**Kick-off: 50 kg six-axis robot arm for appliance assembly**

Integrators who build assembly cells for appliance plants want a floor-standing six-axis industrial robot arm from our catalogue. It replaces two people who lift panels between stations set all round them. We plan 400 a year at a middle price.

**Work**
- Payload is 50 kg, tool included, with its centre up to 200 mm in front of the tool face and 100 mm off its axis.
- Reach is at least 1,900 mm from the vertical axis to the wrist centre, through a full turn with no blind sector.
- The three main axes reach 100°/s and the wrist axes 180°/s. Repeatability is ±0.2 mm.
- With its supply lines fitted, the tool points straight down from a level forearm and turns at least 250° about its own axis.
- The first tool grips a 10 kg panel at two points 615 mm apart, on edges 5 to 20 mm thick.

**Site**
- The cell frame has eight M20 anchors, in two rows 560 mm apart. In each row they lie 70 and 320 mm either side of the middle.
- The fixed base, with its sockets, stays within 700 × 800 mm. Everything together weighs at most 750 kg.
- Supply is 400 V three-phase at 5 kW mean, and air at 6 bar.
- The tool face follows ISO 9409-1-100-6-M8.
- It works two shifts indoors at 5 to 40 °C, and the floor is washed. No grease may drip on panels.

**Safety**
- ISO 10218-1 applies. Mechanical stops must halt the first three axes at rated load, full speed and full reach. Every axis must hold its load when power fails.

**Making it**
We are a machine builder with our own machine shop. Tooling that needs thousands of pieces to pay is out. Our deburring tumbler takes pieces up to 300 mm long. Two fitters with a hoist assemble each robot.

---

## What the load asks of each axis

The worst pose is the arm stretched out level. I take 250 mm from the vertical axis to the shoulder, an 870 mm lower arm, and a forearm 1,020 mm long set 170 mm above the elbow. Reach to the wrist centre is 250 + 870 + √(1,020² + 170²) = 2,154 mm.

The tool face lies 215 mm beyond the wrist centre, so the load's centre is up to √(415² + 100²) = 427 mm from it. Estimated link masses are 105 kg for the lower arm, 80 kg for the elbow with its motors, 35 kg for the forearm and 15 kg for the tilting head. About J2 that gives (50 × 2.33 + 105 × 0.43 + 80 × 0.87 + 35 × 1.49 + 15 × 2.0) × 9.81 = 3.1 kN m.

| Axis | Load at rest, N m | Motor's rated torque × ratio, N m | Reducer rated, N m | Axis rated, N m | Speed, °/s |
|---|---|---|---|---|---|
| J1 | 0 | 28.4 × 122 = 3,460 | 1,960 | 1,960 | 150 |
| J2 | 3,100 | 28.4 × 139 = 3,950 | 3,724 | 3,300 | 120 |
| J3 | 1,100 | 18.6 × 125 = 2,330 | 1,600 | 1,600 | 140 |
| J4 | 230 | 4.8 × 83.7 = 400 | 490 | 320 | 200 |
| J5 | 230 | 4.8 × 77.6 = 370 | 412 | 300 | 200 |
| J6 | 50 | 4.8 × 61.5 = 295 | 245 | 200 | 260 |

J2 is the tight one, with about 6% in hand. J3's motor runs nearest its limit: 140/6 × 125 = 2,920 rpm of 3,000. Spring-closed brakes hold every axis without power. J2's gives 44 × 139 = 6.1 kN m.

## Where the motors go

| Choice | Alternative | Why it loses |
|---|---|---|
| J1 motor on the turret | Beside the base's drum | Its shaft would lie 205 + 90 = 295 mm from the J1 axis instead of 135, so the gears would double in size or need an idler |
| J3 motor and reducer at the elbow | At the shoulder, with a parallel link | Takes 42 kg × 0.87 m × 9.81 = 360 N m off J2, but adds a link and its bearings, and dead points keep the elbow under 180° of travel; direct drive gives 229° |
| J5 and J6 motors at the elbow | At the wrist | 12 kg carried 1.03 m further adds 120 N m at J2, over half its margin, and motor cables would have to cross J4 |
| Harness up the J1 axis | Loop round the base | A loop has to pay out a full turn among the stations |

All six reducers are bought cycloidal units whose main bearings also carry the joint, so no joint needs a separate pair of large bearings. J4's unit sees about 490 N × 1.15 m plus 240 N m from the arm itself, or 0.8 kN m of tilting moment. Its bearings allow 1.76.

## Two drives through one forearm

J5 runs through a 40 mm tube with a 20 mm bore, and J6 through a 17 mm shaft inside it. Mitre gears turn both drives at the wrist. At J6's peak of 500 N m the shaft carries 500/41 = 12 N m, or 18 MPa in its 15 mm journals before the keyways are counted.

The mitre meshes need setting. Shims behind the gears do this, except on the tube. There, two half shims under the bearing retainer's flange move the whole tube, so its mesh is set from outside the wrist body.

## Stopping an axis that turns a full circle

A fixed dog and lug cannot give J1 a full turn, because their own widths take part of the circle. Instead, a dog on the turret drags a slider 44 mm either way along a rod on the base. It meets a steel tube at ±182°, 2° past the working range.

Stretched out, the arm has about 680 kg m². At 150°/s that is 2.3 kJ. The motor's rotor, about 0.007 kg m² × 122² = 104 kg m² at the joint, brings it to 2.7. The tube must stand the axis's peak push, 4,900 N m / 0.256 m = 19 kN, and fold under the blow. The drive must hold the motor to that, since its own peak is 71 × 122 = 8,660 N m. I estimate 54 mm of folding at a mean of about 50 kN, or 13 kN m at the joint. The reducer's gears carry only the rotor's share, 13 × 104/784 = 1.7 kN m, but its main bearings take most of the 50 kN as a side load, so it is inspected after such a blow. The drive is set to trip at contact, on its following error: pushing on at peak torque would stretch the fold to 2.7 kJ / (50 − 19) kN = 87 mm, and the tube is 75 mm long. Even 54 mm is 72% of it, about where a tube packs solid, so it must be made longer.

J2 and J3 turn less than a circle, so cast dogs meet 40 × 30 mm polyurethane buffers on cast lugs. J2's blow is about 1.1 kJ from the arm alone. Even over the buffer's whole 30 mm that is 37 kN, and most of the shock goes into the castings. J3's blow, about 0.4 kJ, gives 13 kN in the same way, still far more than so small a buffer can absorb. So J2 and J3 need crush tubes like J1's instead, sized for arm, rotor, gravity and the motor's peak push together, with lugs and dogs that bear the folding force. The longer tubes may cost some travel.

## Iron below the elbow, aluminium beyond it

The base, turret and lower arm are iron for stiffness. An aluminium lower arm of the same section would bend more than twice as far. From J3 outward, mass loads J2 at about 0.87 m or more, so those castings are aluminium. The lower arm has 10 mm walls. Beside its 124 mm window the bending stress is about 6 MPa (1.97 kN m × 108 mm / 3.3 × 10⁷ mm⁴).

| Pieces | Material | Process at 400 a year | What it asks of the shape |
|---|---|---|---|
| Base, turret, lower arm | Ductile iron | Sand cast, milled | 1.5° draft, 3 mm stock on most seats |
| Elbow housing, forearm, wrist body, tilting housing | Aluminium A356 | Sand cast, milled or turned | The same draft; the forearm's 8 mm wall grows to 12 at the root to feed it |
| Spur gears | 16MnCr5 | Turned, hobbed, case-hardened, ground | Hob run-out: 24 mm between the input gear's sleeve and teeth |
| Drive tube, shafts, tool flange | 42CrMo4 | Turned | Drive tube ground at seats and seal tracks |
| Cartridges, idler pin, cable tube | C45 | Turned | Open bores |
| Gear case lid, gear cover | 6061-T6 | Milled from plate | Lid's bores and dowel holes in one set-up |
| Retainer, reducer cover, gripper hub and spacer | 6061-T6 | Turned | Round outlines |
| Fingers | 6061-T6 | Milled | A foot to hold the block, faced off last |
| J1 stop cradle, slider, rod | 42CrMo4 | Milled; rod turned | Straight seats |
| Crush tubes, jack blocks | S235 | Sawn; blocks drilled and tapped | Plain lengths |
| Floor plate | S235 | Laser-cut, drilled | Chamfered edges |
| Brackets; sheet covers, connector plate, mesh shims and box | S355; DC01 | Laser-cut, some bent | Bend radii |
| Box carrier, valve deck, gripper beam | 5052 | Laser-cut | Chamfered edges |
| Tube liner; backup board | Acetal; FR4 | Turned; etched | Belled mouths on the liner |

The floor plate, carrier, deck, beam and stop cradle are longer than 300 mm. They don't fit the tumbler, so their edges are chamfered by milling.

## Fourteen lines through J1, ten on to the elbow

Six power cables, seven signal cables and one air tube rise through a 54 mm liner on the J1 axis. They twist over 420 mm: 180° / 0.42 m = 430° a metre, on lines made for 540°. J2 and J3 each twist 0.7 m inside a 52 mm conduit, at about 165° a metre. A rubber boot over the liner sheds wash water, and the well round the J1 reducer drains outward.

The tool's hose arches over the forearm. When the tool points straight down from a level forearm, the hose's clamp on the tool passes under the forearm at any angle of J6. The hose itself rises from that clamp, 317 mm from the tool's axis, and comes against the forearm's side at about −16° of J6. For 250° from there, J6 must reach at least 234°, where the clamp lies nearer the hose's post than at the present limit of 180°. So the hose is long enough, but J6's limits must move from −120 and 180° to −50 and 250°, with the hose clamped untwisted midway. Its clearance over that span, at all angles of J5, must be found by trial.

## Building it and getting back in

1. Join turret, J1 reducer and base, and set them on the floor plate.
2. Add the J1 motor and stop, then the lower arm, then the elbow.
3. Build forearm and wrist on the bench, hoist them on as one, and plug in the three wrist motors from behind.
4. Draw in and clamp the harness, grease each gear room until grease leaves its outlet, and fit the tool.

J1's crush tubes come out once the rod is drawn, without opening a gear room. The connector plate comes out with the harness's first clamp, so a single line can be changed on site.

## Check against the brief

| Target | Verdict |
|---|---|
| 50 kg at the stated centre | Met at rest on the other axes; J2 to be tested, since its 6% in hand rests on estimated masses and must also cover the junction box, hose and cables |
| Reach 1,900 mm, full turn | Met: 2,154 mm, ±180° |
| 100 and 180°/s | Met: 120 and 200°/s on the slowest axes |
| ±0.2 mm | To be tested |
| Tool down, 250° of turn | Missed: the controller's limits allow 300°, but only about 195° of it is clear of the point where the hose meets the forearm |
| Two grips 615 mm apart, 5 to 20 mm edges | Met: jaws close from 26 to 2 mm between their pads |
| 10 kg panel | To be tested: bare fingers would hold 4 × 320 N × 0.2 friction = 256 N, against 200 N when lifted at 1 g. A friction grip should hold twice its load, so each finger has a 2 mm rubber pad bonded to its nose, whose friction on the panel must prove to be at least 400 / (4 × 320) = 0.31 |
| Anchors, tool face | Met: holes for M20 in two rows 560 mm apart, 70 and 320 mm either side of the middle; six M8 on a 100 mm circle, with a 63 mm recess and an 8 mm pin |
| 700 × 800 mm | Met: 620 × 727 mm, sockets included, with the connector box along the longer side |
| 750 kg | Not shown: 650 kg is an estimate, and the masses of all the model's pieces must be added up |
| 400 V; 5 kW mean | Voltage met; power to be tested on a real cycle |
| Air at 6 bar | Met: the grippers are rated for it |
| ISO 10218-1 | To be tested, together with the controller |
| Stops on J1 to J3 | J1 to be tested by a crush test of the longer tube; J2 and J3 missed with their buffers, by the sums above; blow tests for J2 and J3 with their new stops |
| Holding without power | Met on all six axes by a brake on each motor: 6.1 kN m against 3.1 at J2, 32 × 125 = 4.0 kN m against 1.1 at J3, at least 8 × 77.6 = 620 N m against 230 at J4 and J5, and 490 against 50 at J6. Open on the tool: no spring or check valve holds the jaws shut if the air fails, so the grippers need one |
| Two shifts, 5 to 40 °C, wash water, no drips | To be tested; every gear room has seals or sealant, but the battery hatch and connector plate still need gaskets, and the junction box's open corners must be closed |
| No high-volume tooling | Met: patterns for seven sand castings, no dies or moulds |
| Two fitters with a hoist | To be tested on the first build |
| Middle price | Not costed: castings, bought units and hours must be priced at 400 a year before release |

Other weak spots: the wrist axes have software limits only, and the long even walls of lower arm and forearm lie far from their risers, so the first castings must be sectioned or X-rayed.

## Soft stops and a short turn

The model that follows still has both. The stops hold up its release, because an arm could break loose; so do J6's limits, because the brief asks for the tool's 250°.

design.py (build123d, millimetres) builds the pieces and their assembly, and ends with product, the parts list, where each made piece names the folder of its shop programs. Part 1 of 5:

FILE: design.py
import math
from collections import defaultdict
from functools import cache
from itertools import accumulate
from types import SimpleNamespace as Sizes

from build123d import *


# Every moving link is drawn in its own frame: +X forward, +Z up, +Y toward the side that carries the J2 and J3 motors.

# ---- Axes and pose
SHOULDER_OFFSET, SHOULDER_HEIGHT = 250, 550
ARM_LENGTH, ELBOW_OFFSET, FOREARM_LENGTH, FLANGE_DISTANCE = 870, 170, 1020, 215
BASE_FRONT = -90  # the heading of J1's zero
POSE = {"J1": -78, "J2": 3, "J3": 17, "J4": 0, "J5": 70, "J6": 0}
RANGE = {"J1": (-180, 180), "J2": (-90, 135), "J3": (-145, 84), "J4": (-360, 360), "J5": (-125, 125), "J6": (-360, 360)}

# ---- Shop standards
STOCK, DRAFT, CHAMFER = 3, 1.5, 0.5
BEVEL = STOCK + 1  # cast on a rim or pad, so that facing it leaves a chamfer
SLIP, REGISTER, PRESS, TIGHT = 0.02, 0.08, 0.02, 0.01  # on the diameter: play of a sliding fit and of a large spigot; interference of a bearing's outer and inner ring
CORD, CORD_GROOVE = 2, (1.6, 2.7)  # an O-ring on a spigot, and the depth and width of its groove: squeezed by a fifth
PITCH = {3: 0.5, 4: 0.7, 5: 0.8, 6: 1, 8: 1.25, 10: 1.5, 12: 1.75, 16: 2, 20: 2.5}
CLEARANCE = {3: 3.4, 4: 4.5, 5: 5.5, 6: 6.6, 8: 9, 10: 11, 12: 13.5, 16: 17.5, 20: 22}
CAP_HEAD = {3: 5.5, 4: 7, 5: 8.5, 6: 10, 8: 13, 10: 16, 12: 18, 16: 24, 20: 30}
COUNTERBORE = {5: 9.5, 6: 11, 8: 15, 10: 18, 12: 20, 16: 26}
KEY = {15: (5, 5, 3), 19: (6, 6, 3.5), 20: (6, 6, 3.5), 32: (6, 6, 3.5), 35: (6, 6, 3.5)}  # DIN 6885 keys by shaft: width, height, depth in the shaft; the drive tube's seats of 32 and 35 take a smaller key than the standard's, for its wall
MOTOR_KEY = (10, 8, 5)
DIAMOND = {8: (6, 9), 16: (12, 12)}  # DIN 6321 C pins by head: diameter and length of the shank. Where two pins locate a piece, the second is such a one
PORT, PORT_PITCH, PORT_PLUG = 10, 1, (8, 2)  # grease ports M10 x 1; length of a DIN 906 taper plug, and how far it stands proud when tight
FINGERTIP = 12  # wider holes in a chamfered plate are chamfered too, like its reamed ones
ZERO_SLOT, ZERO_DEPTH = 8, 4  # a slot in each of a joint's two links; at the joint's zero one flat gauge enters both

# ---- Servo motors: the flange face is z = 0 and the shaft points to +z
MAIN_MOTOR = Sizes(square=180, corner=16, flange=18, body=205, cap=(130, 42), spigot=114.3, circle=200, screw=12, shaft=35, reach=79, key=MOTOR_KEY, key_span=(28, 70), end_screw=12, socket=32)
ELBOW_MOTOR = Sizes(**{**vars(MAIN_MOTOR), "body": 180})
WRIST_MOTOR = Sizes(square=100, corner=6, flange=10, body=190, cap=(84, 35), spigot=95, circle=115, screw=8, shaft=19, reach=55, key=KEY[19], key_span=(16, 52), end_screw=6, socket=24)
ENCODER_SOCKET, SOCKET_HEIGHT, PLUG_THREAD = 18, 16, 10
PLUG_TURN = {"J1": 180, "J2": 180, "J3": 135, "J4": 45, "J5": 45, "J6": 0}
MOTOR_O_RING, TYPE_PLATE, CAP_PLATE = (125, 3), (34, 52, 0.5), 58

# ---- Cycloidal reducers: the carrier's face is z = 0 and the unit lies below it; nose is the case on the carrier's side of its flange
J1_REDUCER = Sizes(length=102, case=310, nose=304, flange=347, seat=(-79, -46), case_screws=(12, 328, 16), carrier=260, carrier_screws=(16, 215, 12), bore=130, o_ring=(170, 3), ratio=34.86)
J2_REDUCER = Sizes(length=131, case=255, nose=250, flange=295, seat=(-91, -56), case_screws=(12, 274, 16), carrier=222, carrier_screws=(16, 180, 12), bore=62, o_ring=(135, 3), ratio=139)
J3_REDUCER = Sizes(length=104, case=202, nose=198, flange=238, seat=(-64, -39), case_screws=(10, 220, 16), carrier=179, carrier_screws=(12, 145, 12), bore=62, o_ring=(110, 3), ratio=125)
J4_REDUCER = Sizes(length=68, case=176, nose=176, flange=222, seat=(-50, -28), case_screws=(8, 204, 12), carrier=156, carrier_screws=(10, 130, 8), bore=76, o_ring=(144, 2), ratio=32.54)
J5_REDUCER = Sizes(length=66, case=136, nose=136, flange=159, seat=(-48, -30), case_screws=(6, 147, 12), carrier=118, carrier_screws=(8, 100, 8), bore=32, o_ring=(111, 1.5), ratio=41)
J6_REDUCER = Sizes(length=62, case=113, nose=110, flange=133, seat=(-50, -32), case_screws=(5, 123, 12), carrier=94, carrier_screws=(6, 78, 12), bore=24, o_ring=(56, 2), ratio=41)
RECESS, BOLT_SINK, CASE_RING, UNIT_GAP = 4, 8, 6, 0.3  # depth of a carrier's register, of a through bolt's head, of the O-ring behind a case's flange; running gap in a bought unit

# ---- Bearings and seals: bore, outside, width
J1_BEARING, J4_BEARING, WRIST_BEARING, TUBE_BEARING, TUBE_TAIL_BEARING = (90, 115, 13), (80, 100, 10), (70, 90, 10), (35, 62, 14), (35, 47, 7)
CROSS_BEARING, SHAFT_BEARING, FLOOR_BEARING = (15, 28, 7), (15, 24, 5), (15, 32, 9)
CROSS_SEAT = CROSS_BEARING[1] - PRESS
J1_SEAL, TUBE_SEAL, NECK_SEAL, SHAFT_SEAL, WRIST_SEAL, NOSE_CAP = (70, 85, 8), (38, 52, 7), (40, 52, 7), (17, 25, 4), (70, 90, 8), (52, 7)
SPACER, END_WASHER = (15, 19, 3), {5: (19, 2), 6: (26, 2.5)}
SHIM, SHIMS = 0.5, {15: 21, 20: 28}  # DIN 988, outside by bore; one lies behind each mitre gear that an end screw holds, picked from 0.2 to 0.8 thick to set its mesh

# ---- Gears: module, teeth
J1_PINION, J1_WHEEL, INPUT_GEAR = (2.5, 24), (2.5, 84), (2, 18)
WRIST_PINION = {"J4": (2, 28), "J5": (2, 34), "J6": (2, 40)}
WRIST_WHEEL = {"J4": (2, 72), "J5": (2, 66), "J6": (2, 60)}
CROSS_GEAR, IDLER = (2, 24), (2, 32)
BIG_MITRE = Sizes(module=2.5, teeth=30, face=11, front=38, back=58, hub=48)
SMALL_MITRE = Sizes(module=2, teeth=20, face=8, front=14.5, back=33, hub=26)
PRESSURE_ANGLE, GEAR_FACE, GEAR_HUB = 20, 12, (28, 18)
BACKLASH, MITRE_BACKLASH = 0.04, 0.02  # taken off each gear's teeth; J6, the longest train, has 1 arcmin of it at the flange
# The flanks of the spur gears are ground after hardening, to ISO 1328 grade 5; the programs hob them to that finished size


def pcd(d, count, start=0, at=(0, 0)):
    """Points evenly spaced on a bolt circle."""
    return [polar(d / 2, start + 360 * k / count, at) for k in range(count)]


def polar(r, angle, at=(0, 0)):
    return at[0] + r * math.cos(math.radians(angle)), at[1] + r * math.sin(math.radians(angle))


def grid(w, h, at=(0, 0)):
    return [(at[0] + i * w / 2, at[1] + j * h / 2) for i, j in ((1, -1), (1, 1), (-1, 1), (-1, -1))]


def rounded(w, h, r, at=(0, 0)):
    """The four corner discs of a rounded rectangle."""
    return [(*p, r) for p in grid(w - 2 * r, h - 2 * r, at)]


def circle_of(screws, at=(0, 0)):
    """The places of (size, circle, count) screws, the first of them half a step off the first axis."""
    return pcd(screws[1], screws[2], 180 / screws[2], at)


def pin_seats(d, places):
    """(diameter, places) of the holes into which pairs of a round pin and a diamond pin are pressed."""
    return [(d, places[::2]), (DIAMOND[d][0], places[1::2])]


def centres(a, b):
    return a[0] * (a[1] + b[1]) / 2


# ---- Base
FOOT, FOOT_CORNER, FOOT_HEIGHT, ANCHOR_SEAT = 436, 36, 29, 26
ANCHORS, ANCHOR_SPOT = grid(376, 300) + grid(300, 376), 40
BASE_DOWELS, BASE_DOWEL = [(200, -108), (-200, 108)], (16, 45)  # a round pin and a diamond pin
EYEBOLTS, EYEBOLT_SEAT = grid(384, 384), 36  # M16 threads for the four DIN 580 eyebolts by which the robot is lifted
FLOOR_PLATE, FLOOR_PLATE_AT = (620, 700, 25), (0, 40)
FLOOR_HOLES = grid(560, 640, FLOOR_PLATE_AT) + grid(560, 140, FLOOR_PLATE_AT)
JACK_BLOCK, JACK_SCREWS, JACK_SCREW, JACK_AT = (30, 70, 30), [(0, -23), (0, 23)], 70, (250, 165)  # two blocks on each side of the foot
JACKS = [(polar(side * JACK_AT[1], turn + 90, polar(JACK_AT[0], turn)), turn) for turn in (0, 90, 180, 270) for side in (-1, 1)]
DRUM_RADIUS, DRUM_TOP, DRUM_WALL = 205, 201, 15
DECK_UNDER, DECK_TOP, J1_FACE = 98, 122, 126
DECK_HOLES = pcd(326, 4, 45)  # by which the casting is bolted down for milling, then plugged
DRAIN = Sizes(d=10, angles=(20, 160), height=DECK_TOP + 5.5, depth=32)  # the well round the reducer drains outward through the drum's wall
WEEP = (12, 4)  # width and depth of the slots under the foot, which drain the harness's room
J1_OUTLET = Sizes(angle=150, mouth=56, radius=78, height=113)  # the grease way from under the J1 reducer to the drum's side
SNOUT_WIDTH, SNOUT_END, SNOUT_TOP, SNOUT_WALL = 228, 384, 140, 14  # the connector box at the rear
HATCH_AT, HATCH, HATCH_OPENING = (0, 333), (190, 96, 2), (146, 72)
HATCH_SCREWS = grid(172, 78, HATCH_AT)
PANEL_AT, PANEL, PANEL_OPENING, TUNNEL = (0, 68), (220, 128, 4), (178, 106), (168, 93, 12, (0, 59.5))
PANEL_SCREWS, SOCKET_PITCH = grid(202, 92), 64
POWER_SOCKET = Sizes(at=(-14, SOCKET_PITCH / 2), window=(112, 35), screws=(130, 32))  # EN 175301-801 bulkhead housings of sizes 24B and 16B, so that neither takes the other's plug
SIGNAL_SOCKET = Sizes(at=(-14, -SOCKET_PITCH / 2), window=(86, 35), screws=(103, 32))
SOCKET_FLANGE, SOCKET_ENDS = (43, 4), (-16, 29)
SOCKET_LEVER = Sizes(width=57, length=42, bar=6, z=(11, 25))
AIR_INLET, INLET_THREAD, EARTH = (74, 42), 18, (78, 22)
BOARD, BOARD_HOLES, STANDOFF = (130, 62, 1.6), grid(120, 52), 10  # the encoder backup board
CABLE_TUBE, TUBE_FLANGE, TUBE_SCREWS, TUBE_TOP = (60, 70), (98, 8), (6, 86, 4), 375
TUBE_PILOT, TUBE_RING_AT = 72, 104
LINER = Sizes(bore=54, play=0.4, band=(60.1, 20), collar=68, ends=(85, 400), flare=(2, 6))  # keeps the harness off the tube's bore and both its mouths; band: where it is pressed in
BASE_CLAMP_AT, STAY_SCREWS = (250, 60), pcd(22, 2, 90, (-72, 0))  # (y, z) of the harness's first clamp, on a stay that comes out with the connector plate
SEAL_LEAD = (2.5, 7)  # depth and length of the 20 degree cone that opens a 70 mm shaft seal, to DIN 3760
RATING_PLATE = Sizes(angle=-60, width=22, z=(108, 156))

# ---- Turret
TURRET_UNDER = J1_FACE - J1_REDUCER.seat[0]
TURRET_RIM, TURRET_RADIUS, TURRET_CROWN, TURRET_WALL = 228, 218, 352, 15
J1_MOTOR_AT, J1_MOTOR_FACE, J1_SEAL_AT = polar(centres(J1_PINION, J1_WHEEL), 105), 380, 358
J1_SLEEVE_TOP, J1_TEETH, J1_BEARING_AT, J1_GEAR_SCREWS = 240, (244, 268), 276, (6, 112, 6)
SHOULDER = (SHOULDER_OFFSET, SHOULDER_HEIGHT)
SHOULDER_BOSS = 156
CHEEK = (-64, 24)  # far and near faces of the turret's cheek and of the elbow's body
MOTOR_FACE, MOTOR_WALL, CASE_FACE, MOTOR_PAD = 30, 24, -70, (184, 40)  # the same at J2 and J3
BOLT_BOSS = (26, -7)  # diameter and face of the bosses that keep the motor's bolt holes out of the grease
TURRET_PORTS = [(-90, -115), (70, -124)]
TURRET_VENT = (-16, 346)  # (x, z) of the plug under the J1 motor, by which air leaves as the room is filled
SHOULDER_PORTS = pcd(220, 2, 0, SHOULDER)
TURRET_CLAMP_AT, POST_SCREWS, CONDUIT_CLAMP, CONDUIT_PAD_TOP = 525, [(-112, 0), (-76, 0)], (-165, -95), 362  # the turret's clamp stands on a post, on the J1 axis
J1_ZERO = 150  # where the zero slots of J1 meet, seen from the base

# ---- Stops, which act OVERRUN past the range; the wrist has software limits only
OVERRUN = 2
# J1 turns more than once round: a dog cast on the turret drags a slider along a rod in a cradle on the connector box, up to either of two crush tubes
J1_DOG = Sizes(reach=270, width=40, z=(218, 260), edge=2)
STOP_ROD = Sizes(d=30, hole=30.5, y=256, z=191, screw=12, washer=(40, 6))
CRUSH_TUBE, CRUSH_BUSH = Sizes(d=45, wall=2, length=75), Sizes(bore=29, length=12)  # the rubber bush grips the rod, and keeps its tube centred against the lug
SLIDER = Sizes(length=80, width=45, under=28, back=24, nose=(30, 47))  # heights count from the rod; nose: its length and top
SLIDER.travel = round(SLIDER.nose[0] / 2 + J1_DOG.width / 2 + J1_DOG.reach * math.sin(math.radians(OVERRUN)))
CRADLE = Sizes(width=50, lug=25, land=216, step=7, corner=3, sink=12.5, screws=[(x, 0) for x in (-94, -56, 56, 94)])  # it straddles a land of the base, which takes the blow
CRADLE.span = SLIDER.length + 2 * (SLIDER.travel + CRUSH_TUBE.length)
CRADLE.length = CRADLE.span + 2 * CRADLE.lug
# At J2 and J3 a cast dog on the arm meets a buffer on either of two cast lugs. dog: its direction at the joint's zero; half: half its angle
# strikes: the direction of each buffer's face, and the sense that leads from it to its lug
J2_STOP = Sizes(at=SHOULDER, hub=(0, 0), radius=180, dog=63, half=8)
J3_STOP = Sizes(at=(0, 0), hub=(0, ARM_LENGTH), radius=150, dog=270, half=10)
J2_STOP.strikes = [(J2_STOP.dog - end + sense * (J2_STOP.half + OVERRUN), sense) for end, sense in zip(RANGE["J2"], (1, -1))]
J3_STOP.strikes = [(J3_STOP.dog + end + sense * (J3_STOP.half + OVERRUN), sense) for end, sense in zip(RANGE["J3"], (-1, 1))]
LUG, DOG_ROOT = Sizes(depth=50, length=54, face=-112), -166  # depth is radial, at the parting
BUFFER, BUFFER_STUD, BUFFER_AT = (40, 30), (8, 23), -91

# ---- Lower arm: rows are height above J2, width, near face, far face
ARM_FOOT = [(0, 246, -160, -244), (135, 244, -154, -242), (232, 238, -114, -238)]
ARM_SHANK = [ARM_FOOT[-1], (390, 218, -114, -230), (550, 212, -117, -223), (710, 222, -124, -217), (ARM_LENGTH, 238, -137, -214)]
ARM_PARTING, ARM_WALL, ARM_CORNER = -186, 10, 21
ARM_WINDOW, ARM_EYES = (435, 124), ([205, 665], 36)
HUB, HUB_CUP, HUB_DISC, HUB_COVER, COVER_SCREWS = 128, 107, 29, (250, 2), (5, 235, 6)  # the far side
ARM_CLAMP_FACE = -210  # behind the window
GATE_PAD = Sizes(width=56, height=17, face=-133)  # under the lower hub
J2_FACE, J3_FACE = CASE_FACE + J2_REDUCER.seat[0], CASE_FACE + J3_REDUCER.seat[0]
ARM_HUBS = [((0, 0), J2_REDUCER, J2_FACE, -250), ((0, ARM_LENGTH), J3_REDUCER, J3_FACE, -220)]  # centre, reducer, carrier face, cover face
HUB_OUTLET = Sizes(radius=35, depth=17)  # the grease way from beyond a reducer to its hub's rim; depth counts from the carrier's face

# ---- Elbow: the gear case is drawn across the forearm, as (y, z)
ELBOW_BOSS, ELBOW_WALL = 146, 11
ELBOW_BODY = [(0, 0, ELBOW_BOSS), (148, -108, 20), (178, 4, 19), (165, 112, 20)]
J4_AT = (0, ELBOW_OFFSET)
WRIST_MOTOR_AT = {j: polar(centres(WRIST_PINION[j], WRIST_WHEEL[j]), a, J4_AT) for j, a in (("J4", 125), ("J5", 55), ("J6", -15))}
GEAR_CASE = [(*J4_AT, 112), (*WRIST_MOTOR_AT["J6"], 70), (*WRIST_MOTOR_AT["J5"], 70), (0, ELBOW_OFFSET + 88, 70), (*WRIST_MOTOR_AT["J4"], 70)]
CASE_REAR, CASE_FLOOR, CASE_FRONT, CASE_WALL, LID = 104, 130, 200, 18, 35
LID_WEB, WEB_HOLES, WEB_HOLE = 13, pcd(140, 4, 0, J4_AT), 16  # the lid's web carries the J4 gear's bearing, and its holes let grease through to the reducer
LID_SCREWS = [*(polar(61, a, WRIST_MOTOR_AT["J6"]) for a in (-85, -25, 20)), *(polar(61, a, WRIST_MOTOR_AT["J5"]) for a in (20, 75)), *(polar(61, a, WRIST_MOTOR_AT["J4"]) for a in (105, 165))]
J4_SCREWS = circle_of(J4_REDUCER.case_screws, J4_AT)
J4_LONG_SCREWS, J4_SHORT_SCREWS = J4_SCREWS[6:10], J4_SCREWS[:6] + J4_SCREWS[10:]  # the four long ones go through the lid into the housing
LID_DOWELS, DOWEL = [polar(103, 240, J4_AT), polar(61, 47, WRIST_MOTOR_AT["J5"])], (8, 20)  # a round pin and a diamond pin
LID_PORTS = [(-70, ELBOW_OFFSET + 100), (122, ELBOW_OFFSET - 40)]
CASE_TOOLING = [(0, 319), (134, 219)]  # holes through the rim, by which the casting is bolted down for milling
ELBOW_PORTS = [(132, -72), (-112, 0)]
CARRIER_FACE, CARRIER_AT = 172, (146, 144)
CARRIER_SCREWS = grid(30, 46, CARRIER_AT)
ELBOW_CLAMP_FACE, ELBOW_CLAMP = -130, (148, 248)

# ---- Forearm: radius and distance from the elbow
J4_FACE = CASE_FRONT + LID - J4_REDUCER.seat[0]
WRIST_FLANGE = -220
FOREARM_END = FOREARM_LENGTH + WRIST_FLANGE
FOREARM_SKIN = [(90, 304, 60), (62, 440, 300), (61, 715, 160), (80, 776, 20)]  # radius, place, blend
FOREARM_WALL, WRIST_SPIGOT, WRIST_SCREWS, WRIST_PIN = 8, 116, (8, 142, 8), (0, 71)
FOREARM_ROOT_WALL = 12  # the wall thickens toward the root, which feeds it as it freezes
FOREARM_BAND = (311, 354, 2)  # from, to, thickness
J4_OUTLET = Sizes(radius=33, depth=10)  # the grease way from beyond the J4 reducer to the far side of the forearm's root
HOSE_PADS, HOSE_PAD_TOP, EARS = [440, 545], 68, 56

# ---- Wrist drives; places along the shafts count back from the wrist centre
DRIVE_TUBE, TUBE_WHEEL_SEAT, DRIVE_SHAFT, JOURNAL, J5_SHAFT = (20, 40), 32, 17, 15, 20
TUBE_ENDS, NOSE_BEARING_AT, SHAFT_SLEEVE = (30, 865), 36, 35  # the J6 mitre gear runs on two bearings with a sleeve between them
SHAFT_BEARING_AT = NOSE_BEARING_AT + CROSS_BEARING[2] + SHAFT_SLEEVE
TUBE_LAND_AT, TUBE_TAIL_AT, J5_WHEEL_AT, J5_WHEEL_HUB, J6_WHEEL_AT = 715, 831, 842, 6, 869
FLOOR_BEARING_AT, FLOOR_RECESS = J6_WHEEL_AT + GEAR_HUB[1] + SPACER[2], (22, 19)  # the J6 shaft's tail runs in the gear case's floor; room for its end screw
NECK_TRACK, TUBE_CONE = (39.9, 14), 4  # the ground track of the neck's seal, and the length of the cone that opens its lip
MITRE_NUT = Sizes(pitch=1.5, outside=47, height=8, slot=(6.5, 2.8), relief=(32.7, 3))  # DIN 70852 M35 x 1.5
FLOAT = 1  # end play of a bearing that doesn't locate its shaft
J4_TEETH, J4_BEARING_AT, J4_SLEEVE_END, J4_PILOT, J4_GEAR_SCREWS = (180, 194), 201, 215, 50, (5, 62, 4)
PINION_TEETH = {"J4": (75, 91), "J5": (55, 69), "J6": (28, 42)}
PINION_START, PINION_SEAT, PINION_HUB = 10, 56, 38
INPUT_SLEEVE, INPUT_TEETH = (56, 22, 87), (111, 137)  # the gap between them lets the hob run out
INPUT_NECK, J1_PINION_NECK = 30, 48
CIRCLIP = {32: (30.3, 1.5), 80: (78, 2)}  # groove and thickness of a DIN 471 circlip and of an SW snap ring
SHAFT_KEY, KEY_MARGIN = 16, 1  # the square-ended keys of the J6 train, 63 MPa at the axis's peak torque; from a key to the end of its hub
RETAINER_BORE, RETAINER_FLANGE, RETAINER_SCREWS = 45, (112, 6), (5, 102, 4)
NECK_SEAL_AT, RETAINER_RING_AT, NECK_LEAD = 81, 76.5, (81, 87, 2)  # the seal's back, the O-ring, and the cone in the wrist body that closes it: from, to, rise
# The J5 mitre mesh is set from outside: two half shims under the retainer's flange, picked from 0.3 to 1.7 thick, place the tube, and a wave spring keeps its bearing on the retainer's nose
MESH_SHIM = Sizes(thickness=1, bore=89, gap=2)
WAVE_SPRING = Sizes(bore=54, outside=61.5, strip=0.8, waves=4, fitted=3.5, free=6.5, bite=0.2)  # bite: how far its crests are drawn into their seats

# ---- Wrist body and tilting housing
WRIST_NECK = [(80, WRIST_FLANGE), (80, -202, 3), (61, -200, 8), (52, -150, 150), (44, -58, 20), (52, -36, 12)]
WRIST_SEAT = Sizes(d=127, face=-203, width=7)  # under the heads of the flange's bolts
WRIST_NOSE, WRIST_ROOM, WRIST_BOSS, NOSE_BOSS = 52, 42, 60, NOSE_CAP[0] / 2 + 5.5
J5_FACE, J5_PILOT, CARTRIDGE_FACE = -62, 82, 54
GEAR_ARM, REDUCER_ARM = (58, 84), (-66, J5_FACE + J5_REDUCER.seat[1])  # inner and outer faces of the fork
CROSS_DISTANCE, CARTRIDGE_SPIGOT, CARTRIDGE_ENDS, CARTRIDGE_SCREWS = 100, 44, (36, 82), (5, 56, 4)
CARTRIDGE_LIP, WRIST_PORT, HEAD_PORT = (74, 2), (0, 20), (130, 0)
CROSS_GEAR_AT, TRUNNION_AT = CARTRIDGE_ENDS[1] + SPACER[2], CARTRIDGE_ENDS[1] - CARTRIDGE_LIP[1] - WRIST_BEARING[2]
IDLER_AT = (CROSS_DISTANCE / 2, math.sqrt(centres(CROSS_GEAR, IDLER) ** 2 - CROSS_DISTANCE**2 / 4))
FLANGE_THICKNESS = 18
J6_FACE = FLANGE_DISTANCE - FLANGE_THICKNESS + RECESS
HEAD_FRONT, HEAD_RADIUS = J6_FACE + J6_REDUCER.seat[0], 72
GEAR_ARM_SHAPE = [(0, 0, 82), (126, -44, 22), (127.5, 0, 22), (126, 44, 22)]
REDUCER_ARM_SHAPE = [(0, 0, 86), (124, -26, 24), (125, 0, 24), (124, 26, 24)]
GEAR_COVER, GEAR_COVER_RIM, GEAR_COVER_EDGE = 32, 15, 4
GEAR_COVER_PORT, GEAR_COVER_ENDS = (99, 0), {"-X": -82, "+X": 149.5}  # inlet and outlet
GEAR_COVER_SCREWS = [*(polar(73, a) for a in (90, 150, 210, 270)), (68, -64), (68, 64), (134, -52), (134, 52)]
FORK_TOOLING = [(104, -63.5), (104, 63.5)]  # holes by which the fork is bolted down for line boring
TOOL_FLANGE, TOOL_RECESS, TOOL_SCREWS, TOOL_PIN = 125, (63, 6), (8, 100, 6), (50, 0)  # ISO 9409-1-100-6-M8

# ---- Junction box and hose
BOX, BOX_SHEET, BOX_AT, BOX_LEAN = (290, 156, 90), 2, (185, 355), 12
BOX_POSTS, TERMINAL_SCREWS, BOX_ENTRY = grid(256, 122), [(-60, 0), (60, 0)], 32.5
BOX_GLAND = Sizes(thread=32, shank=10, body=36, height=28, nut=(36, 5))
FRONT_LINES, REAR_LINES = [(7, 0, 4.5), (7, 0, -4.5)], [(7, 5, 0), (8, -3, 4.5), (8, -3, -4.5)]  # what the box's two glands grip: diameter and lane
HOSE_LINES = [(8, 9, 0), (7, -9, 0), (7, 0, 12)]  # air, supply and bus
SWITCH_AT, SWITCH_SCREWS, SWITCH_HOLE, SWITCH_FITTINGS = -35, 84, 22, pcd(46, 2)
CARRIER_SHEET = 5
HOSE = 52  # the tool's hose and the harness's conduits
CLAMP = Sizes(bore=HOSE, wall=7, width=30, height=41, foot=8)
GLAND = Sizes(thread=63, shank=9, body=72, height=45, seat=13, squeeze=0.08, nut=(70, 6))
GRIP = 16  # length of a rubber insert that shares its clamp or gland with a conduit's end
BOOT = Sizes(skirt=76, wall=2, neck=45, cone=20, lap=14)  # hangs from the turret's clamp over the liner's collar, and sheds water
HOSE_POST, HOSE_RISE, BRACKET_SHEET, BRACKET_BEND, BRACKET_WIDTH = 140, 45, 6, 10, 40

# ---- Gripper: +Z leaves the flange, +X runs along the beam
HUB_FLANGE, COLUMN, COLUMN_BORE, COLUMN_SCREWS = 14, 76, 30, (8, 54, 4)
COLUMN_PINS, COLUMN_DOWEL, GRIPPER_PINS, HUB_ACCESS = pcd(COLUMN_SCREWS[1], 2), (8, 30), pcd(28, 2, 90), 15  # HUB_ACCESS: holes over the hub's screws
DECK_AT, DECK, BEAM_AT, BEAM = 114, 6, 205, 12
GRIPPER_AT, GRIPPER, GRIPPER_SCREWS = [(265, 0), (-350, 0)], (96, 50, 72), 64
JAW, JAW_AT, JAW_STROKE, FINGER, FINGER_SCREWS = (22, 36, 10), 30, 12, (22, 36, 46), [(3, -10), (3, 10)]
FINGER_NOSE, FINGER_PAD = (4, 14), (34, 12, 2)  # how far a finger's nose stands out, and its height; width, height and thickness of the rubber bonded to it
VALVE_ISLAND, FLOW_BLOCK, IO_MODULE = ((4, -92), (176, 58, 88)), ((-140, -92), (92, 56, 54)), ((-50, -60), (78, 30, 52))  # place, size
# The tool's clamp passes beside the forearm at any J5 with J6 at zero, and under it at any J6 with J5 at 90 degrees
TOOL_CLAMP = Sizes(at=(-268, -170, -112), size=(116, 70, 40), screws=88, tail=60)

# ---- Harness: diameter, and lane across and through the bundle
POWER = {"J1": (14, 7.5, -20), "J2": (14, -8.5, -21), "J3": (12, -11, 6), "J4": (10, 1.5, 7), "J5": (10, 17.5, -1), "J6": (10, -17, -5)}
SIGNAL = {"J1": (7, 19, -12.5), "J2": (7, -18.5, -15), "J3": (7, -7.5, -8.5), "J4": (7, 2.5, -8.5), "J5": (7, 11, -8.5), "J6": (7, -2.5, -2), "tool": (7, 7.5, -1)}
AIR, BEND = (8, 12, 8.5), 3.3  # BEND: bend radius in diameters
BASE_LINES, BASE_SHIFT = [*POWER.values(), *SIGNAL.values(), AIR], (0, 7)  # up to the turret, and the shift that centres them
ARM_LINES = [line for lines in (POWER, SIGNAL) for name, line in lines.items() if name not in ("J1", "J2")] + [AIR]
CELLS, CELL_PEGS = [(12, -19), (12, 0)], [(-2.75, -6), (-49.23, 6)]  # the plus ends of the two AA holders on the backup board, and their pegs
BOARD_PLUGS = [(16 * k - 40, 22) for k in range(6)]
AIR_COIL = Sizes(at=(286, 293), radius=55, y=284)


# ================================================================ Sketches and features
# A face is named by the way it looks ("+Y"); places on it are (y, z), (x, z) or (x, y), and levels are measured along its axis.
PLANES = {"X": Plane.YZ, "Y": Plane.XZ, "Z": Plane.XY}
WAYS = {"X": Vector(1, 0, 0), "Y": Vector(0, 1, 0), "Z": Vector(0, 0, 1)}
SHARP = ("sharp",)
FEATURES = []  # the machined features of the piece built last, in the order of its model


def point(axis, level, at=(0, 0)):
    return PLANES[axis].from_local_coords(tuple(at[:2])) + WAYS[axis] * level


def way(face):
    return WAYS[face[1]] * (1 if face[0] == "+" else -1)


def facing(face, level, at=(0, 0), turn=0):
    """A place on a face, with +Z the way that it looks."""
    return Location(Plane(point(face[1], level, at), x_dir=WAYS["Y" if face[1] == "X" else "X"], z_dir=way(face))) * Rot(0, 0, turn)


def on(axis, level, sketch):
    return Pos(point(axis, level)) * (PLANES[axis] * sketch)


def outline(corners):
    """A closed sketch through (u, v) or (u, v, radius) corners."""
    spots, ends = [Vector(*c[:2]) for c in corners], []
    for k, (c, here) in enumerate(zip(corners, spots)):
        a, b = (spots[k - 1] - here).normalized(), (spots[(k + 1) % len(spots)] - here).normalized()
        r, half = c[2] if len(c) > 2 else 0, math.radians(a.get_angle(b)) / 2
        ends.append((here + a * r / math.tan(half), here + (a + b).normalized() * r * (1 / math.sin(half) - 1), here + b * r / math.tan(half)) if r else (here,))
    edges = []
    for this, following in zip(ends, ends[1:] + ends[:1]):
        edges += [Edge.make_three_point_arc(*this)] if len(this) > 1 else []
        edges.append(Edge.make_line(this[-1], following[0]))
    return Face(Wire(edges))


def hull(discs, grow=0):
    """The sketch that a band takes round (u, v, radius) discs, listed anticlockwise."""
    if len(discs) == 1:
        return Pos(*discs[0][:2]) * Face(Wire.make_circle(discs[0][2] + grow))
    pairs = list(zip(discs, discs[1:] + discs[:1]))
    normals = [math.degrees(math.atan2(b[1] - a[1], b[0] - a[0]) - math.acos((a[2] - b[2]) / math.dist(a[:2], b[:2]))) for a, b in pairs]
    edges = []
    for k, (a, b) in enumerate(pairs):
        turn = (normals[k] - normals[k - 1]) % 360
        edges.append(Edge.make_three_point_arc(*(polar(a[2] + grow, normals[k - 1] + turn * t, a) for t in (0, 0.5, 1))))
        edges.append(Edge.make_line(polar(a[2] + grow, normals[k], a), polar(b[2] + grow, normals[k], b)))
    return Face(Wire(edges))


def disc(r, at=(0, 0)):
    return hull([(*at, r)])


def prism(axis, sketch, start, end, mode=Mode.ADD):
    extrude(on(axis, start, sketch), abs(end - start), dir=WAYS[axis] * (end - start), mode=mode)


def drafted(axis, sketch, parting, top, edge=0, mode=Mode.ADD, bevel=0):
    """A cast boss that tapers from the parting to its top, whose edge is rounded or bevelled."""
    base = on(axis, parting, sketch)
    out = WAYS[axis] * math.copysign(1, top - parting)
    with BuildPart() as boss:
        extrude(base if base.normal_at().dot(out) > 0 else -base, abs(top - parting) - bevel, taper=DRAFT)
        if edge:
            fillet(boss.faces().sort_by(Axis((0, 0, 0), out))[-1].edges(), edge)
        if bevel:
            extrude(boss.faces().sort_by(Axis((0, 0, 0), out))[-1], bevel, taper=45)
    add(boss.part, mode=mode)


def revolved(axis, profile, at=(0, 0), mode=Mode.ADD):
    """A (radius, level) section turned about an axis."""
    radial = Vector(0, 0, -1) if axis != "Z" else Vector(-1, 0, 0)
    section = Plane(point(axis, 0, at), x_dir=radial, z_dir=radial.cross(WAYS[axis])) * outline(profile)
    revolve(section, Axis(point(axis, 0, at), WAYS[axis]), mode=mode)


def ridge(axis, start, end, pull, reach=400):
    """Keeps what lies between two levels, whose faces fall away from the parting by the draft."""
    fall = reach * math.tan(math.radians(DRAFT))
    across = WAYS[axis].cross(WAYS[pull])
    section = outline([(start, 0), (start + fall, -reach), (end - fall, -reach), (end, 0), (end - fall, reach), (start + fall, reach)])
    extrude(Plane((0, 0, 0), x_dir=WAYS[axis], z_dir=across) * section, 2 * ARM_LENGTH, both=True, mode=Mode.INTERSECT)


def hollow_edges(part):
    """The inside corners of a casting, which take a blend."""
    sides = defaultdict(list)
    for face in part.faces():
        for edge in face.edges():
            sides[edge].append(face.normal_at(edge @ 0.5))
    corners = {edge: normals for edge, normals in sides.items() if len(normals) == 2 and normals[0].get_angle(normals[1]) > 12}
    return [edge for edge, (a, b) in corners.items() if part.solid().is_inside(edge @ 0.5 + (a - b).normalized() * 0.3)]


def cylinders(axis, places, d, start, end, mode=Mode.SUBTRACT):
    with Locations(*(Plane(point(axis, (start + end) / 2, p), z_dir=WAYS[axis]) for p in places)):
        Cylinder(d / 2, abs(end - start), mode=mode)


def turned(profile, edge=CHAMFER):
    """A turned blank about Z from its (radius, z) section, listed anticlockwise, with a lead-in on every outer corner but those marked SHARP."""
    section = []
    for a, b, c in zip(profile[-1:] + profile, profile, profile[1:] + profile[:1]):
        u, v = Vector(*b[:2]) - Vector(*a[:2]), Vector(*c[:2]) - Vector(*b[:2])
        square = b[0] > 5 and b[2:] != SHARP and u.cross(v).Z > 0 and abs(u.dot(v)) < 1e-6 and min(u.length, v.length) > 2 * edge
        section += [tuple(Vector(*b) + w.normalized() * edge)[:2] for w in (-u, v)] if square else [b[:2]]
    FEATURES.append(Sizes(kind="turned", section=section))
    revolved("Z", section)


def grooved(d, outer, start, end):
    FEATURES.append(Sizes(kind="groove", d=d, outer=outer, start=start, end=end))
    revolved("Z", [(d / 2, start), (outer / 2, start), (outer / 2, end), (d / 2, end)], mode=Mode.SUBTRACT)


def cord_groove(d, at):
    """For an O-ring on a spigot of diameter d."""
    grooved(d - 2 * CORD_GROOVE[0], d + 1, at - CORD_GROOVE[1] / 2, at + CORD_GROOVE[1] / 2)


def milled(face, sketch, top, floor, cutter=20, kind="pocket"):
    """A pad or pocket cut down to floor; "face" stands free of all else, and "side" is swept by the cutter's flank."""
    FEATURES.append(Sizes(kind=kind, face=face, sketch=sketch, top=top, floor=floor, cutter=cutter))
    prism(face[1], sketch, top, floor, Mode.SUBTRACT)


def bored(face, at, d, top, floor, rough=0, lead=CHAMFER):
    """A fitting bore, opened from a hole of the size rough, with a lead-in at its mouth."""
    FEATURES.append(Sizes(kind="bore", face=face, places=[at], d=d, top=top, floor=floor, rough=rough, lead=lead))
    down = math.copysign(lead, floor - top)
    revolved(face[1], [(0, top), (d / 2 + lead, top), *([(d / 2, top + down)] if lead else []), (d / 2, floor), (0, floor)], at, Mode.SUBTRACT)


def lead_in(face, at, d, top):
    """The chamfer at the far mouth of a bore that is cut from the other side."""
    FEATURES.append(Sizes(kind="lead_in", face=face, places=[at], d=d, top=top, lead=CHAMFER))
    revolved(face[1], [(0, top), (d / 2 + CHAMFER, top), (d / 2, top - CHAMFER * sum(way(face))), (0, top - CHAMFER * sum(way(face)))], at, Mode.SUBTRACT)


def broken_mouths(face, places, d, top, depth):
    """Chamfers on holes or spot faces that lie open to the hand."""
    FEATURES.append(Sizes(kind="mouths", face=face, places=places, d=d, top=top, depth=depth, width=CHAMFER))
    under = top - CHAMFER * sum(way(face))
    for at in places:
        revolved(face[1], [(0, top), (d / 2 + CHAMFER, top), (d / 2, under), (0, under)], at, Mode.SUBTRACT)


def broken_along(face, places, level, metal):
    """A chamfer along a line through two places or an arc through three; the face lies on the side of the place metal."""
    spots = [point(face[1], level, q) for q in places]
    path = Wire([Edge.make_line(*spots) if len(spots) == 2 else Edge.make_three_point_arc(*spots)])
    FEATURES.append(Sizes(kind="edge", face=face, rim=path, middle=point(face[1], level, metal), top=level, width=CHAMFER, walled=False))
    sweep(Plane(path @ 0, x_dir=way(face), z_dir=path % 0) * outline(pcd(2 * CHAMFER, 4)), path, mode=Mode.SUBTRACT)


def broken(part, face, level):
    """A chamfer along the square edges of a face's outline, as far as no wall rises from it."""
    flats = [f for f in part.faces().filter_by(PLANES[face[1]]) if abs(f.center().dot(WAYS[face[1]]) - level) < 0.01]
    flat = max(flats, key=lambda f: f.area)
    square = [e for e in flat.outer_wire().edges() if not part.solid().is_inside(e @ 0.5 + way(face), 0.1) and part.shell().distance_to(e @ 0.5 - way(face) * CHAMFER) < 0.2]
    rim = max(Wire.combine(square), key=lambda w: w.length)
    FEATURES.append(Sizes(kind="edge", face=face, rim=rim, middle=flat.center(), top=level, width=CHAMFER, walled=True))
    chamfer([e for e in square if rim.distance_to(e @ 0.5) < 0.01], CHAMFER)


def drilled(face, places, d, top, floor, kind="drill"):
    """Plain holes from top to floor; "counterbore" has a flat floor, and "ream" is finished to H7."""
    FEATURES.append(Sizes(kind=kind, face=face, places=places, d=d, top=top, floor=floor))
    cylinders(face[1], places, d, top, floor)


def tapped(face, places, size, top, floor, through=False, pitch=None):
    """Threads from top to floor; a blind one is drilled three pitches deeper."""
    FEATURES.append(Sizes(kind="tap", face=face, places=places, d=size, top=top, floor=floor, through=through, pitch=pitch or PITCH[size]))
    cylinders(face[1], places, size, top, floor)
    if not through:
        cylinders(face[1], places, tap_drill(size), floor, floor + math.copysign(3 * PITCH[size], floor - top))


def countersunk(face, places, size, top):
    """The mouths of the threads that were tapped last."""
    FEATURES[-1].countersink = size + 2 * CHAMFER
    for at in places:
        revolved(face[1], [(0, top), (size / 2 + CHAMFER, top), (0, top - (size / 2 + CHAMFER) * sum(way(face)))], at, Mode.SUBTRACT)


def tap_drill(size, pitch=None):
    return round(size - (pitch or PITCH[size]) + 0.01, 1)


def ported(face, places, top, floor):
    tapped(face, places, PORT, top, floor, True, PORT_PITCH)


def tapped_into(frame, size, thread, depth, pitch=None):
    """A tapped hole down the Z axis of frame, for places that lie square to no face."""
    FEATURES.append(Sizes(kind="aimed", frame=frame, d=size, thread=thread, depth=depth, pitch=pitch or PITCH[size]))
    with Locations(frame):
        for d, length in ((size, thread), (tap_drill(size, pitch), depth)):
            Cylinder(d / 2, length, align=(Align.CENTER, Align.CENTER, Align.MAX), mode=Mode.SUBTRACT)


def drilled_into(frame, d, depth):
    """A plain hole down the Z axis of frame."""
    FEATURES.append(Sizes(kind="aimed", frame=frame, d=d, thread=0, depth=depth))
    with Locations(frame):
        Cylinder(d / 2, depth, align=(Align.CENTER, Align.CENTER, Align.MAX), mode=Mode.SUBTRACT)


def grease_way(mouth, depth):
    """A drilled way with a port at its mouth."""
    tapped_into(mouth * Pos(0, 0, 1), PORT, 13, depth + 1, PORT_PITCH)


def zero_slot(face, start, end, top, floor):
    milled(face, hull([(*q, ZERO_SLOT / 2) for q in (start, end)]), top, floor, ZERO_SLOT - 2, "slot")


def key_shape(width, start, end):
    return hull([(0, start + width / 2, width / 2), (0, end - width / 2, width / 2)])


def key_seat(d, start, end):
    """A keyway on the +X side of a shaft."""
    width, _, depth = KEY[d]
    milled("+X", key_shape(width, start, end), d / 2, d / 2 - depth, width - 1)


def keyway(d, start, end, key=None):
    """A keyway on the +X side of a bore."""
    width, height, depth = key or KEY[d]
    reach = d / 2 + height - depth + 0.3
    FEATURES.append(Sizes(kind="keyway", width=width, reach=reach, start=start, end=end))
    prism("Z", outline(grid(reach, width, (reach / 2, 0))), start, end, Mode.SUBTRACT)


def flank(module, count, thinning=BACKLASH):
    """(radius, half angle) points up the involute flank of a tooth, from its root."""
    pitch = module * count / 2
    base, root, tip = pitch * math.cos(math.radians(PRESSURE_ANGLE)), pitch - 1.25 * module, pitch + module
    roll = lambda r: math.tan(math.acos(base / r)) - math.acos(base / r)
    half = lambda r: math.degrees((math.pi * module / 2 - thinning) / 2 / pitch + roll(pitch) - roll(max(r, base)))
    foot = max(base, root)
    return [(r, half(r)) for r in ([root] if root < base else []) + [foot, foot + 0.45 * (tip - foot), tip]]


def toothed(rise, count, spot):
    """A closed wire of count teeth, the first on +X; spot places a flank point."""
    edges = []
    for k in range(count):
        up, down = ([spot(r, side * half, 360 * k / count) for r, half in rise] for side in (-1, 1))
        for side in (up, down):
            edges += [Edge.make_line(*side[:2])] * (len(side) > 3) + [Edge.make_three_point_arc(*side[-3:])]
        edges += [Edge.make_line(up[-1], down[-1]), Edge.make_line(down[0], spot(rise[0][0], -rise[0][1], 360 * (k + 1) / count))]
    return Wire(edges)


def gear_sketch(gear, thinning=BACKLASH):
    return Face(toothed(flank(*gear, thinning), gear[1], lambda r, half, angle: polar(r, angle + half)))


def tip(gear):
    return gear[0] * (gear[1] / 2 + 1)


def hobbed(gear, start, end):
    FEATURES.append(Sizes(kind="teeth", module=gear[0], teeth=gear[1], start=start, end=end))
    gaps = Face(Wire.make_circle(tip(gear) + 2), [toothed(flank(*gear)[:-1] + [(tip(gear) + 0.05, flank(*gear)[-1][1] * 0.97)], gear[1], lambda r, half, angle: polar(r, angle + half))])
    prism("Z", gaps, start, end, Mode.SUBTRACT)


def ring(inner, outer, start, end):
    """The section of a plain ring, by its diameters."""
    return [(inner / 2, start), (outer / 2, start), (outer / 2, end), (inner / 2, end)]


# ================================================================ Castings: the outside as cast, its cored room, and the machined piece
@cache
def base_outside():
    lean = math.tan(math.radians(DRAFT))
    with BuildPart() as p:
        drafted("Z", hull(rounded(FOOT, FOOT, FOOT_CORNER)), -STOCK, FOOT_HEIGHT, 4)
        drafted("Z", hull(rounded(SNOUT_WIDTH + 6, 270, 14, (0, SNOUT_END - 129))), -STOCK, SNOUT_TOP + STOCK)
        revolved("Z", [(0, 10), (DRUM_RADIUS + 8, 10), (DRUM_RADIUS + 8, FOOT_HEIGHT - 1), (DRUM_RADIUS, FOOT_HEIGHT + 2, 6), (DRUM_RADIUS - lean * 170, DRUM_TOP, 4), (0, DRUM_TOP)])
        fillet(hollow_edges(p.part), 3)
        well, seat = DRUM_RADIUS - DRUM_WALL - 4, J1_REDUCER.carrier / 2 + 12
        top = J1_FACE + RECESS + STOCK
        revolved("Z", [(0, top), (seat, top), (seat + 3, DECK_TOP, 4), (well - 2, DECK_TOP, 8), (well + 1, DRUM_TOP + 10), (0, DRUM_TOP + 10)], mode=Mode.SUBTRACT)  # the well round the reducer
    return p.part


@cache
def base_room():
    """Under the deck and through the connector box"""
    r, boss = DRUM_RADIUS - DRUM_WALL, J1_REDUCER.carrier / 2 - 4
    with BuildPart() as p:
        revolved("Z", [(0, -STOCK), (r, -STOCK), (r - 3, DECK_UNDER + 6, 10), (boss + 4, DECK_UNDER + 6, 4), (boss, DECK_UNDER - STOCK), (0, DECK_UNDER - STOCK)])
        prism("Y", hull(rounded(*TUNNEL)), r - 50, HATCH_AT[1])
        prism("Y", hull(rounded(*PANEL_OPENING, 6, PANEL_AT)), HATCH_AT[1], SNOUT_END + 8)
        prism("Y", hull(rounded(SNOUT_WIDTH - 2 * SNOUT_WALL, SNOUT_TOP - 2 * SNOUT_WALL, 10, (0, SNOUT_TOP / 2))), STOP_ROD.y + CRADLE.width / 2, SNOUT_END - 20)
        prism("Z", hull(rounded(*HATCH_OPENING, 8, HATCH_AT)), PANEL_AT[1], SNOUT_TOP + STOCK)
    return p.part


def drum_skin(z):
    return DRUM_RADIUS - math.tan(math.radians(DRAFT)) * 170 * (z - FOOT_HEIGHT - 2) / (DRUM_TOP - FOOT_HEIGHT - 2)


def on_drum(angle, z):
    return Rot(0, 0, angle) * Pos(drum_skin(z), 0, z) * Rot(0, 90, 0)


OUTLET_MOUTH = on_drum(J1_OUTLET.angle, J1_OUTLET.height)

def make_base():
    r = J1_REDUCER
    with BuildPart() as p:
        add(base_outside())
        add(base_room(), mode=Mode.SUBTRACT)
        milled("-Z", outline(grid(FOOT + 4, FOOT / 2 + SNOUT_END + 14, (0, (SNOUT_END - FOOT / 2) / 2 + 5))), -STOCK, 0, kind="face")
        milled("+Z", outline(grid(SNOUT_WIDTH + 10, 20, (0, SNOUT_END + 10))), SNOUT_TOP + STOCK, 0, kind="side")
        milled("-Z", disc(r.carrier / 2 + 2), DECK_UNDER - STOCK, DECK_UNDER)
        for side in (-1, 1):
            milled("-Z", hull([(side * x, 0, WEEP[0] / 2) for x in (DRUM_RADIUS - DRUM_WALL - 4, FOOT / 2 + 0.5)]), 0, WEEP[1], 10)
        milled("+Z", disc(r.carrier / 2 + 16), J1_FACE + RECESS + STOCK, J1_FACE + RECESS)
        bored("+Z", (0, 0), r.carrier, J1_FACE + RECESS, J1_FACE)
        bored("-Z", (0, 0), TUBE_PILOT - 1, DECK_UNDER, DECK_UNDER + 8, lead=1.5)  # leaves the lead-in for the cable tube's O-ring
        bored("+Z", (0, 0), TUBE_PILOT, J1_FACE, DECK_UNDER - 1)
        drilled("+Z", circle_of(r.carrier_screws), CLEARANCE[16], J1_FACE, DECK_UNDER)
        tapped("-Z", circle_of(TUBE_SCREWS), 6, DECK_UNDER, DECK_UNDER + 14)
        ported("+Z", DECK_HOLES, DECK_TOP, DECK_UNDER + 6)
        for angle in DRAIN.angles:
            drilled_into(on_drum(angle, DRAIN.height) * Pos(0, 0, 1), DRAIN.d, DRAIN.depth)
        drilled("-Z", ANCHORS, CLEARANCE[20], 0, FOOT_HEIGHT)
        drilled("+Z", ANCHORS, ANCHOR_SPOT, FOOT_HEIGHT + 1, ANCHOR_SEAT, "counterbore")
        broken_mouths("+Z", ANCHORS, ANCHOR_SPOT, FOOT_HEIGHT, FOOT_HEIGHT - ANCHOR_SEAT)
        drilled("-Z", BASE_DOWELS[:1], BASE_DOWEL[0], 0, FOOT_HEIGHT, "ream")
        broken_mouths("+Z", BASE_DOWELS[:1], BASE_DOWEL[0], FOOT_HEIGHT, FOOT_HEIGHT)
        drilled("-Z", BASE_DOWELS[1:], BASE_DOWEL[0], 0, 14, "blind ream")
        drilled("+Z", EYEBOLTS, EYEBOLT_SEAT, FOOT_HEIGHT + 1, FOOT_HEIGHT - 1, "counterbore")
        broken_mouths("+Z", EYEBOLTS, EYEBOLT_SEAT, FOOT_HEIGHT, 1)
        tapped("+Z", EYEBOLTS, 16, FOOT_HEIGHT - 1, 0, through=True)
        countersunk("+Z", EYEBOLTS, 16, FOOT_HEIGHT - 1)
        zero_slot("+Z", polar(DRUM_RADIUS - 24, J1_ZERO), polar(DRUM_RADIUS + 2, J1_ZERO), DRUM_TOP, DRUM_TOP - ZERO_DEPTH)
        milled("+Z", hull([(*polar(radius, J1_OUTLET.angle), 5) for radius in (J1_OUTLET.mouth, J1_OUTLET.radius)]), J1_FACE, J1_FACE - 4, 8)
        drilled("+Z", [polar(J1_OUTLET.radius, J1_OUTLET.angle)], 10, J1_FACE - 4, J1_OUTLET.height - 4.5, "counterbore")
        grease_way(OUTLET_MOUTH, DRUM_RADIUS - J1_OUTLET.radius - 4)
        seat = STOP_ROD.y - CRADLE.width / 2 - 4
        milled("+Z", hull(rounded(SNOUT_WIDTH + 22, SNOUT_END + 14 - seat, 11, (0, (SNOUT_END + 14 + seat) / 2))), SNOUT_TOP + STOCK, SNOUT_TOP)
        broken(p.part, "+Z", SNOUT_TOP)
        for side in (-1, 1):
            milled("+Z", hull(rounded(24, CRADLE.width + 20, 9, (side * (CRADLE.land / 2 + 12), STOP_ROD.y))), SNOUT_TOP + STOCK, SNOUT_TOP - CRADLE.step - 1, 16)
        tapped("+Z", [(x, STOP_ROD.y) for x, _ in CRADLE.screws], 12, SNOUT_TOP, SNOUT_TOP - 23)
        tapped("+Z", HATCH_SCREWS, 5, SNOUT_TOP, SNOUT_TOP - 10)
        tapped("+Y", [(x, z + PANEL_AT[1]) for x, z in PANEL_SCREWS], 6, SNOUT_END, SNOUT_END - 12)
    return p.part


def behind(stop, strike, back, out=0):
    """A place that lies back from a buffer's face, and out from the stop's circle."""
    angle, sense = strike
    return polar(back, angle + 90 * sense, polar(stop.radius + out, angle, stop.at))


def lug_discs(stop, strike):
    """A lug's corners at the parting; its tail bends in along the stop's circle."""
    front, tail, half = BUFFER[1] - 2 * STOCK, BUFFER[1] + LUG.length, LUG.depth / 2
    rows = [(front + 8, 8 - half, 8), (front + 8, half - 8, 8), (tail - 12, half - 24, 12), (tail - 12, 2 - half, 12)]
    return [(*behind(stop, strike, back, out), r) for back, out, r in rows][:: strike[1]]


def lug_middle(stop, k):
    return tuple(round(v) for v in hull(lug_discs(stop, stop.strikes[k])).center())[:2]


def buffer_seat(stop, strike):
    """On a lug's flank, with +Z toward the dog."""
    foot, nose = (point("Y", BUFFER_AT, behind(stop, strike, back)) for back in (BUFFER[1], 0))
    return Location(Plane(foot, x_dir=WAYS["Y"], z_dir=nose - foot))


TURRET_CHEEK = [(*SHOULDER, SHOULDER_BOSS), (*behind(J2_STOP, J2_STOP.strikes[0], 36, 4), 28), (66, 300, 20), (196, 236, 20)]


def joint_boss(stop, case_ring):
    """The pads of a J2 or J3 boss: for the motor on the near side, for the reducer on the far side, and there the stop's lugs."""
    drafted("Y", hull(rounded(MOTOR_PAD[0], MOTOR_PAD[0], MOTOR_PAD[1], stop.at)), 0, MOTOR_FACE + STOCK, bevel=BEVEL)
    drafted("Y", disc(case_ring, stop.at), 0, CASE_FACE - STOCK, bevel=BEVEL)
    for strike in stop.strikes:
        drafted("Y", hull(lug_discs(stop, strike)), 0, LUG.face, 2)


def joint_seats(stop, r, thread, rim):
    """The seats of a J2 or J3 boss"""
    m, at, (stud, length) = MAIN_MOTOR, stop.at, BUFFER_STUD
    milled("-Y", disc(r.flange / 2 + 6, at), CASE_FACE - STOCK, CASE_FACE)
    bored("-Y", at, r.case, CASE_FACE, CASE_FACE + r.length + r.seat[0] + 2, r.case - 2 * STOCK)
    tapped("-Y", circle_of(r.case_screws, at), r.case_screws[0], CASE_FACE, CASE_FACE + thread)
    for strike in stop.strikes:
        milled("-Y", hull([(*behind(stop, strike, BUFFER[1] - 11, out), 11) for out in (-LUG.depth / 2, LUG.depth / 2)]), LUG.face, CASE_FACE)
        tapped_into(buffer_seat(stop, strike), stud, length + 2, length + 6)
        broken_along("-Y", [behind(stop, strike, BUFFER[1], side * (LUG.depth / 2 - 2)) for side in (-1, 1)], LUG.face, behind(stop, strike, BUFFER[1] + LUG.length))
    zero_slot("-Y", polar(r.flange / 2 + 4, stop.dog, at), polar(rim + 6, stop.dog, at), CASE_FACE, CHEEK[0] + ZERO_DEPTH)
    milled("+Y", hull(rounded(MOTOR_PAD[0] + 2, MOTOR_PAD[0] + 2, MOTOR_PAD[1], at)), MOTOR_FACE + STOCK, MOTOR_FACE)
    bored("-Y", at, m.spigot, MOTOR_FACE - MOTOR_WALL - 3, MOTOR_FACE + STOCK + 1, m.spigot - 2 * STOCK, 0)
    lead_in("+Y", at, m.spigot, MOTOR_FACE)
    tapped("+Y", pcd(m.circle, 4, 45, at), m.screw, MOTOR_FACE, MOTOR_FACE - 25)


@cache
def turret_pad():
    """The plateau that carries the J1 motor and the harness clamp."""
    x, y = J1_MOTOR_AT
    with BuildPart() as p:
        prism("Z", outline([(x + 101, 0), (x + 95, y + 96, 36), (x - 95, y + 96, 36), (x - 101, 0), (x - 93, -54, 14), (56, -54, 14)]), TURRET_CROWN - 95, J1_MOTOR_FACE + 10)
        revolved("Z", [(0, TURRET_CROWN - 90), (TURRET_RADIUS - 8, TURRET_CROWN - 90), (TURRET_RADIUS + 45, TURRET_CROWN - 8), (TURRET_RADIUS + 45, 400), (0, 400)], mode=Mode.INTERSECT)
        ridge("Z", 200, J1_MOTOR_FACE + 8, "Y")
    return p.part


@cache
def turret_outside():
    under = TURRET_UNDER - STOCK
    with BuildPart() as p:
        drafted("Y", hull(TURRET_CHEEK), 0, CHEEK[1], 12)
        drafted("Y", hull(TURRET_CHEEK), 0, CHEEK[0], 4)
        revolved("Z", [(0, under), (TURRET_RIM - BEVEL, under), (TURRET_RIM, under + BEVEL), (TURRET_RIM, under + 32, 10), (TURRET_RADIUS, under + 48, 14), (TURRET_RADIUS - 2, TURRET_CROWN - 10, 34), (0, TURRET_CROWN + 2)])
        fillet(hollow_edges(p.part), 12)
        joint_boss(J2_STOP, J2_REDUCER.flange / 2 + 3)
        fillet(hollow_edges(p.part), 4)
        add(turret_pad())
        for side in (-1, 1):
            drafted("Y", hull(rounded(90, J1_DOG.z[1] - J1_DOG.z[0], 4, (J1_DOG.reach - 45, sum(J1_DOG.z) / 2))), 0, side * J1_DOG.width / 2, J1_DOG.edge)
        for end in (CONDUIT_CLAMP[1] - 42, 16):  # the rib at the rear, which carries the conduit's clamp
            drafted("Y", hull(rounded(44, 70, 8, (CONDUIT_CLAMP[0], CONDUIT_PAD_TOP - 28))), 0, end, 4)
    return p.part


@cache
def turret_room():
    """The J1 gear room, which runs up into the hollow cheek"""
    mouth, inner, roof = J1_REDUCER.case / 2 - STOCK, TURRET_RADIUS - TURRET_WALL, TURRET_CROWN - TURRET_WALL
    boss, seat = J1_BEARING[1] / 2 + 14, J1_BEARING[1] / 2 - 6
    with BuildPart() as cheek:
        prism("Y", hull(TURRET_CHEEK, -TURRET_WALL), CHEEK[0] + TURRET_WALL, CHEEK[1] - TURRET_WALL)
        cylinders("Y", [SHOULDER], 2 * SHOULDER_BOSS - 8, *CHEEK)
        prism("Y", hull(lug_discs(J2_STOP, J2_STOP.strikes[1])), *CHEEK, Mode.SUBTRACT)
        prism("Y", outline(grid(500, 300, (SHOULDER_OFFSET, 660))), CHEEK[0], -28, Mode.SUBTRACT)  # stays solid under the stop's lug
        prism("Y", outline(grid(500, 300, (SHOULDER_OFFSET, 750))), *CHEEK, Mode.SUBTRACT)
        prism("Y", outline(grid(500, 100, (SHOULDER_OFFSET, 210))), *CHEEK, Mode.SUBTRACT)
    with BuildPart() as p:
        under, flange, neck = TURRET_UNDER - STOCK, TURRET_UNDER + 32, J1_SEAL_AT
        revolved("Z", [(0, under), (mouth, under), (mouth, flange, 4), (inner, flange, 10), (inner - 2, roof - 9, 20), (boss + 2, roof - 2, 10), (boss, J1_BEARING_AT - 2 - STOCK), (seat, J1_BEARING_AT - 2 - STOCK), (seat, neck, 6), (CABLE_TUBE[1] / 2 + 4, neck), (CABLE_TUBE[1] / 2 + 4, J1_MOTOR_FACE + 9), (0, J1_MOTOR_FACE + 9)])
        revolved("Z", [(0, J1_TEETH[1]), (61, J1_TEETH[1]), (61, neck, 5), (0, neck)], J1_MOTOR_AT)
        add(cheek.part)
    return p.part
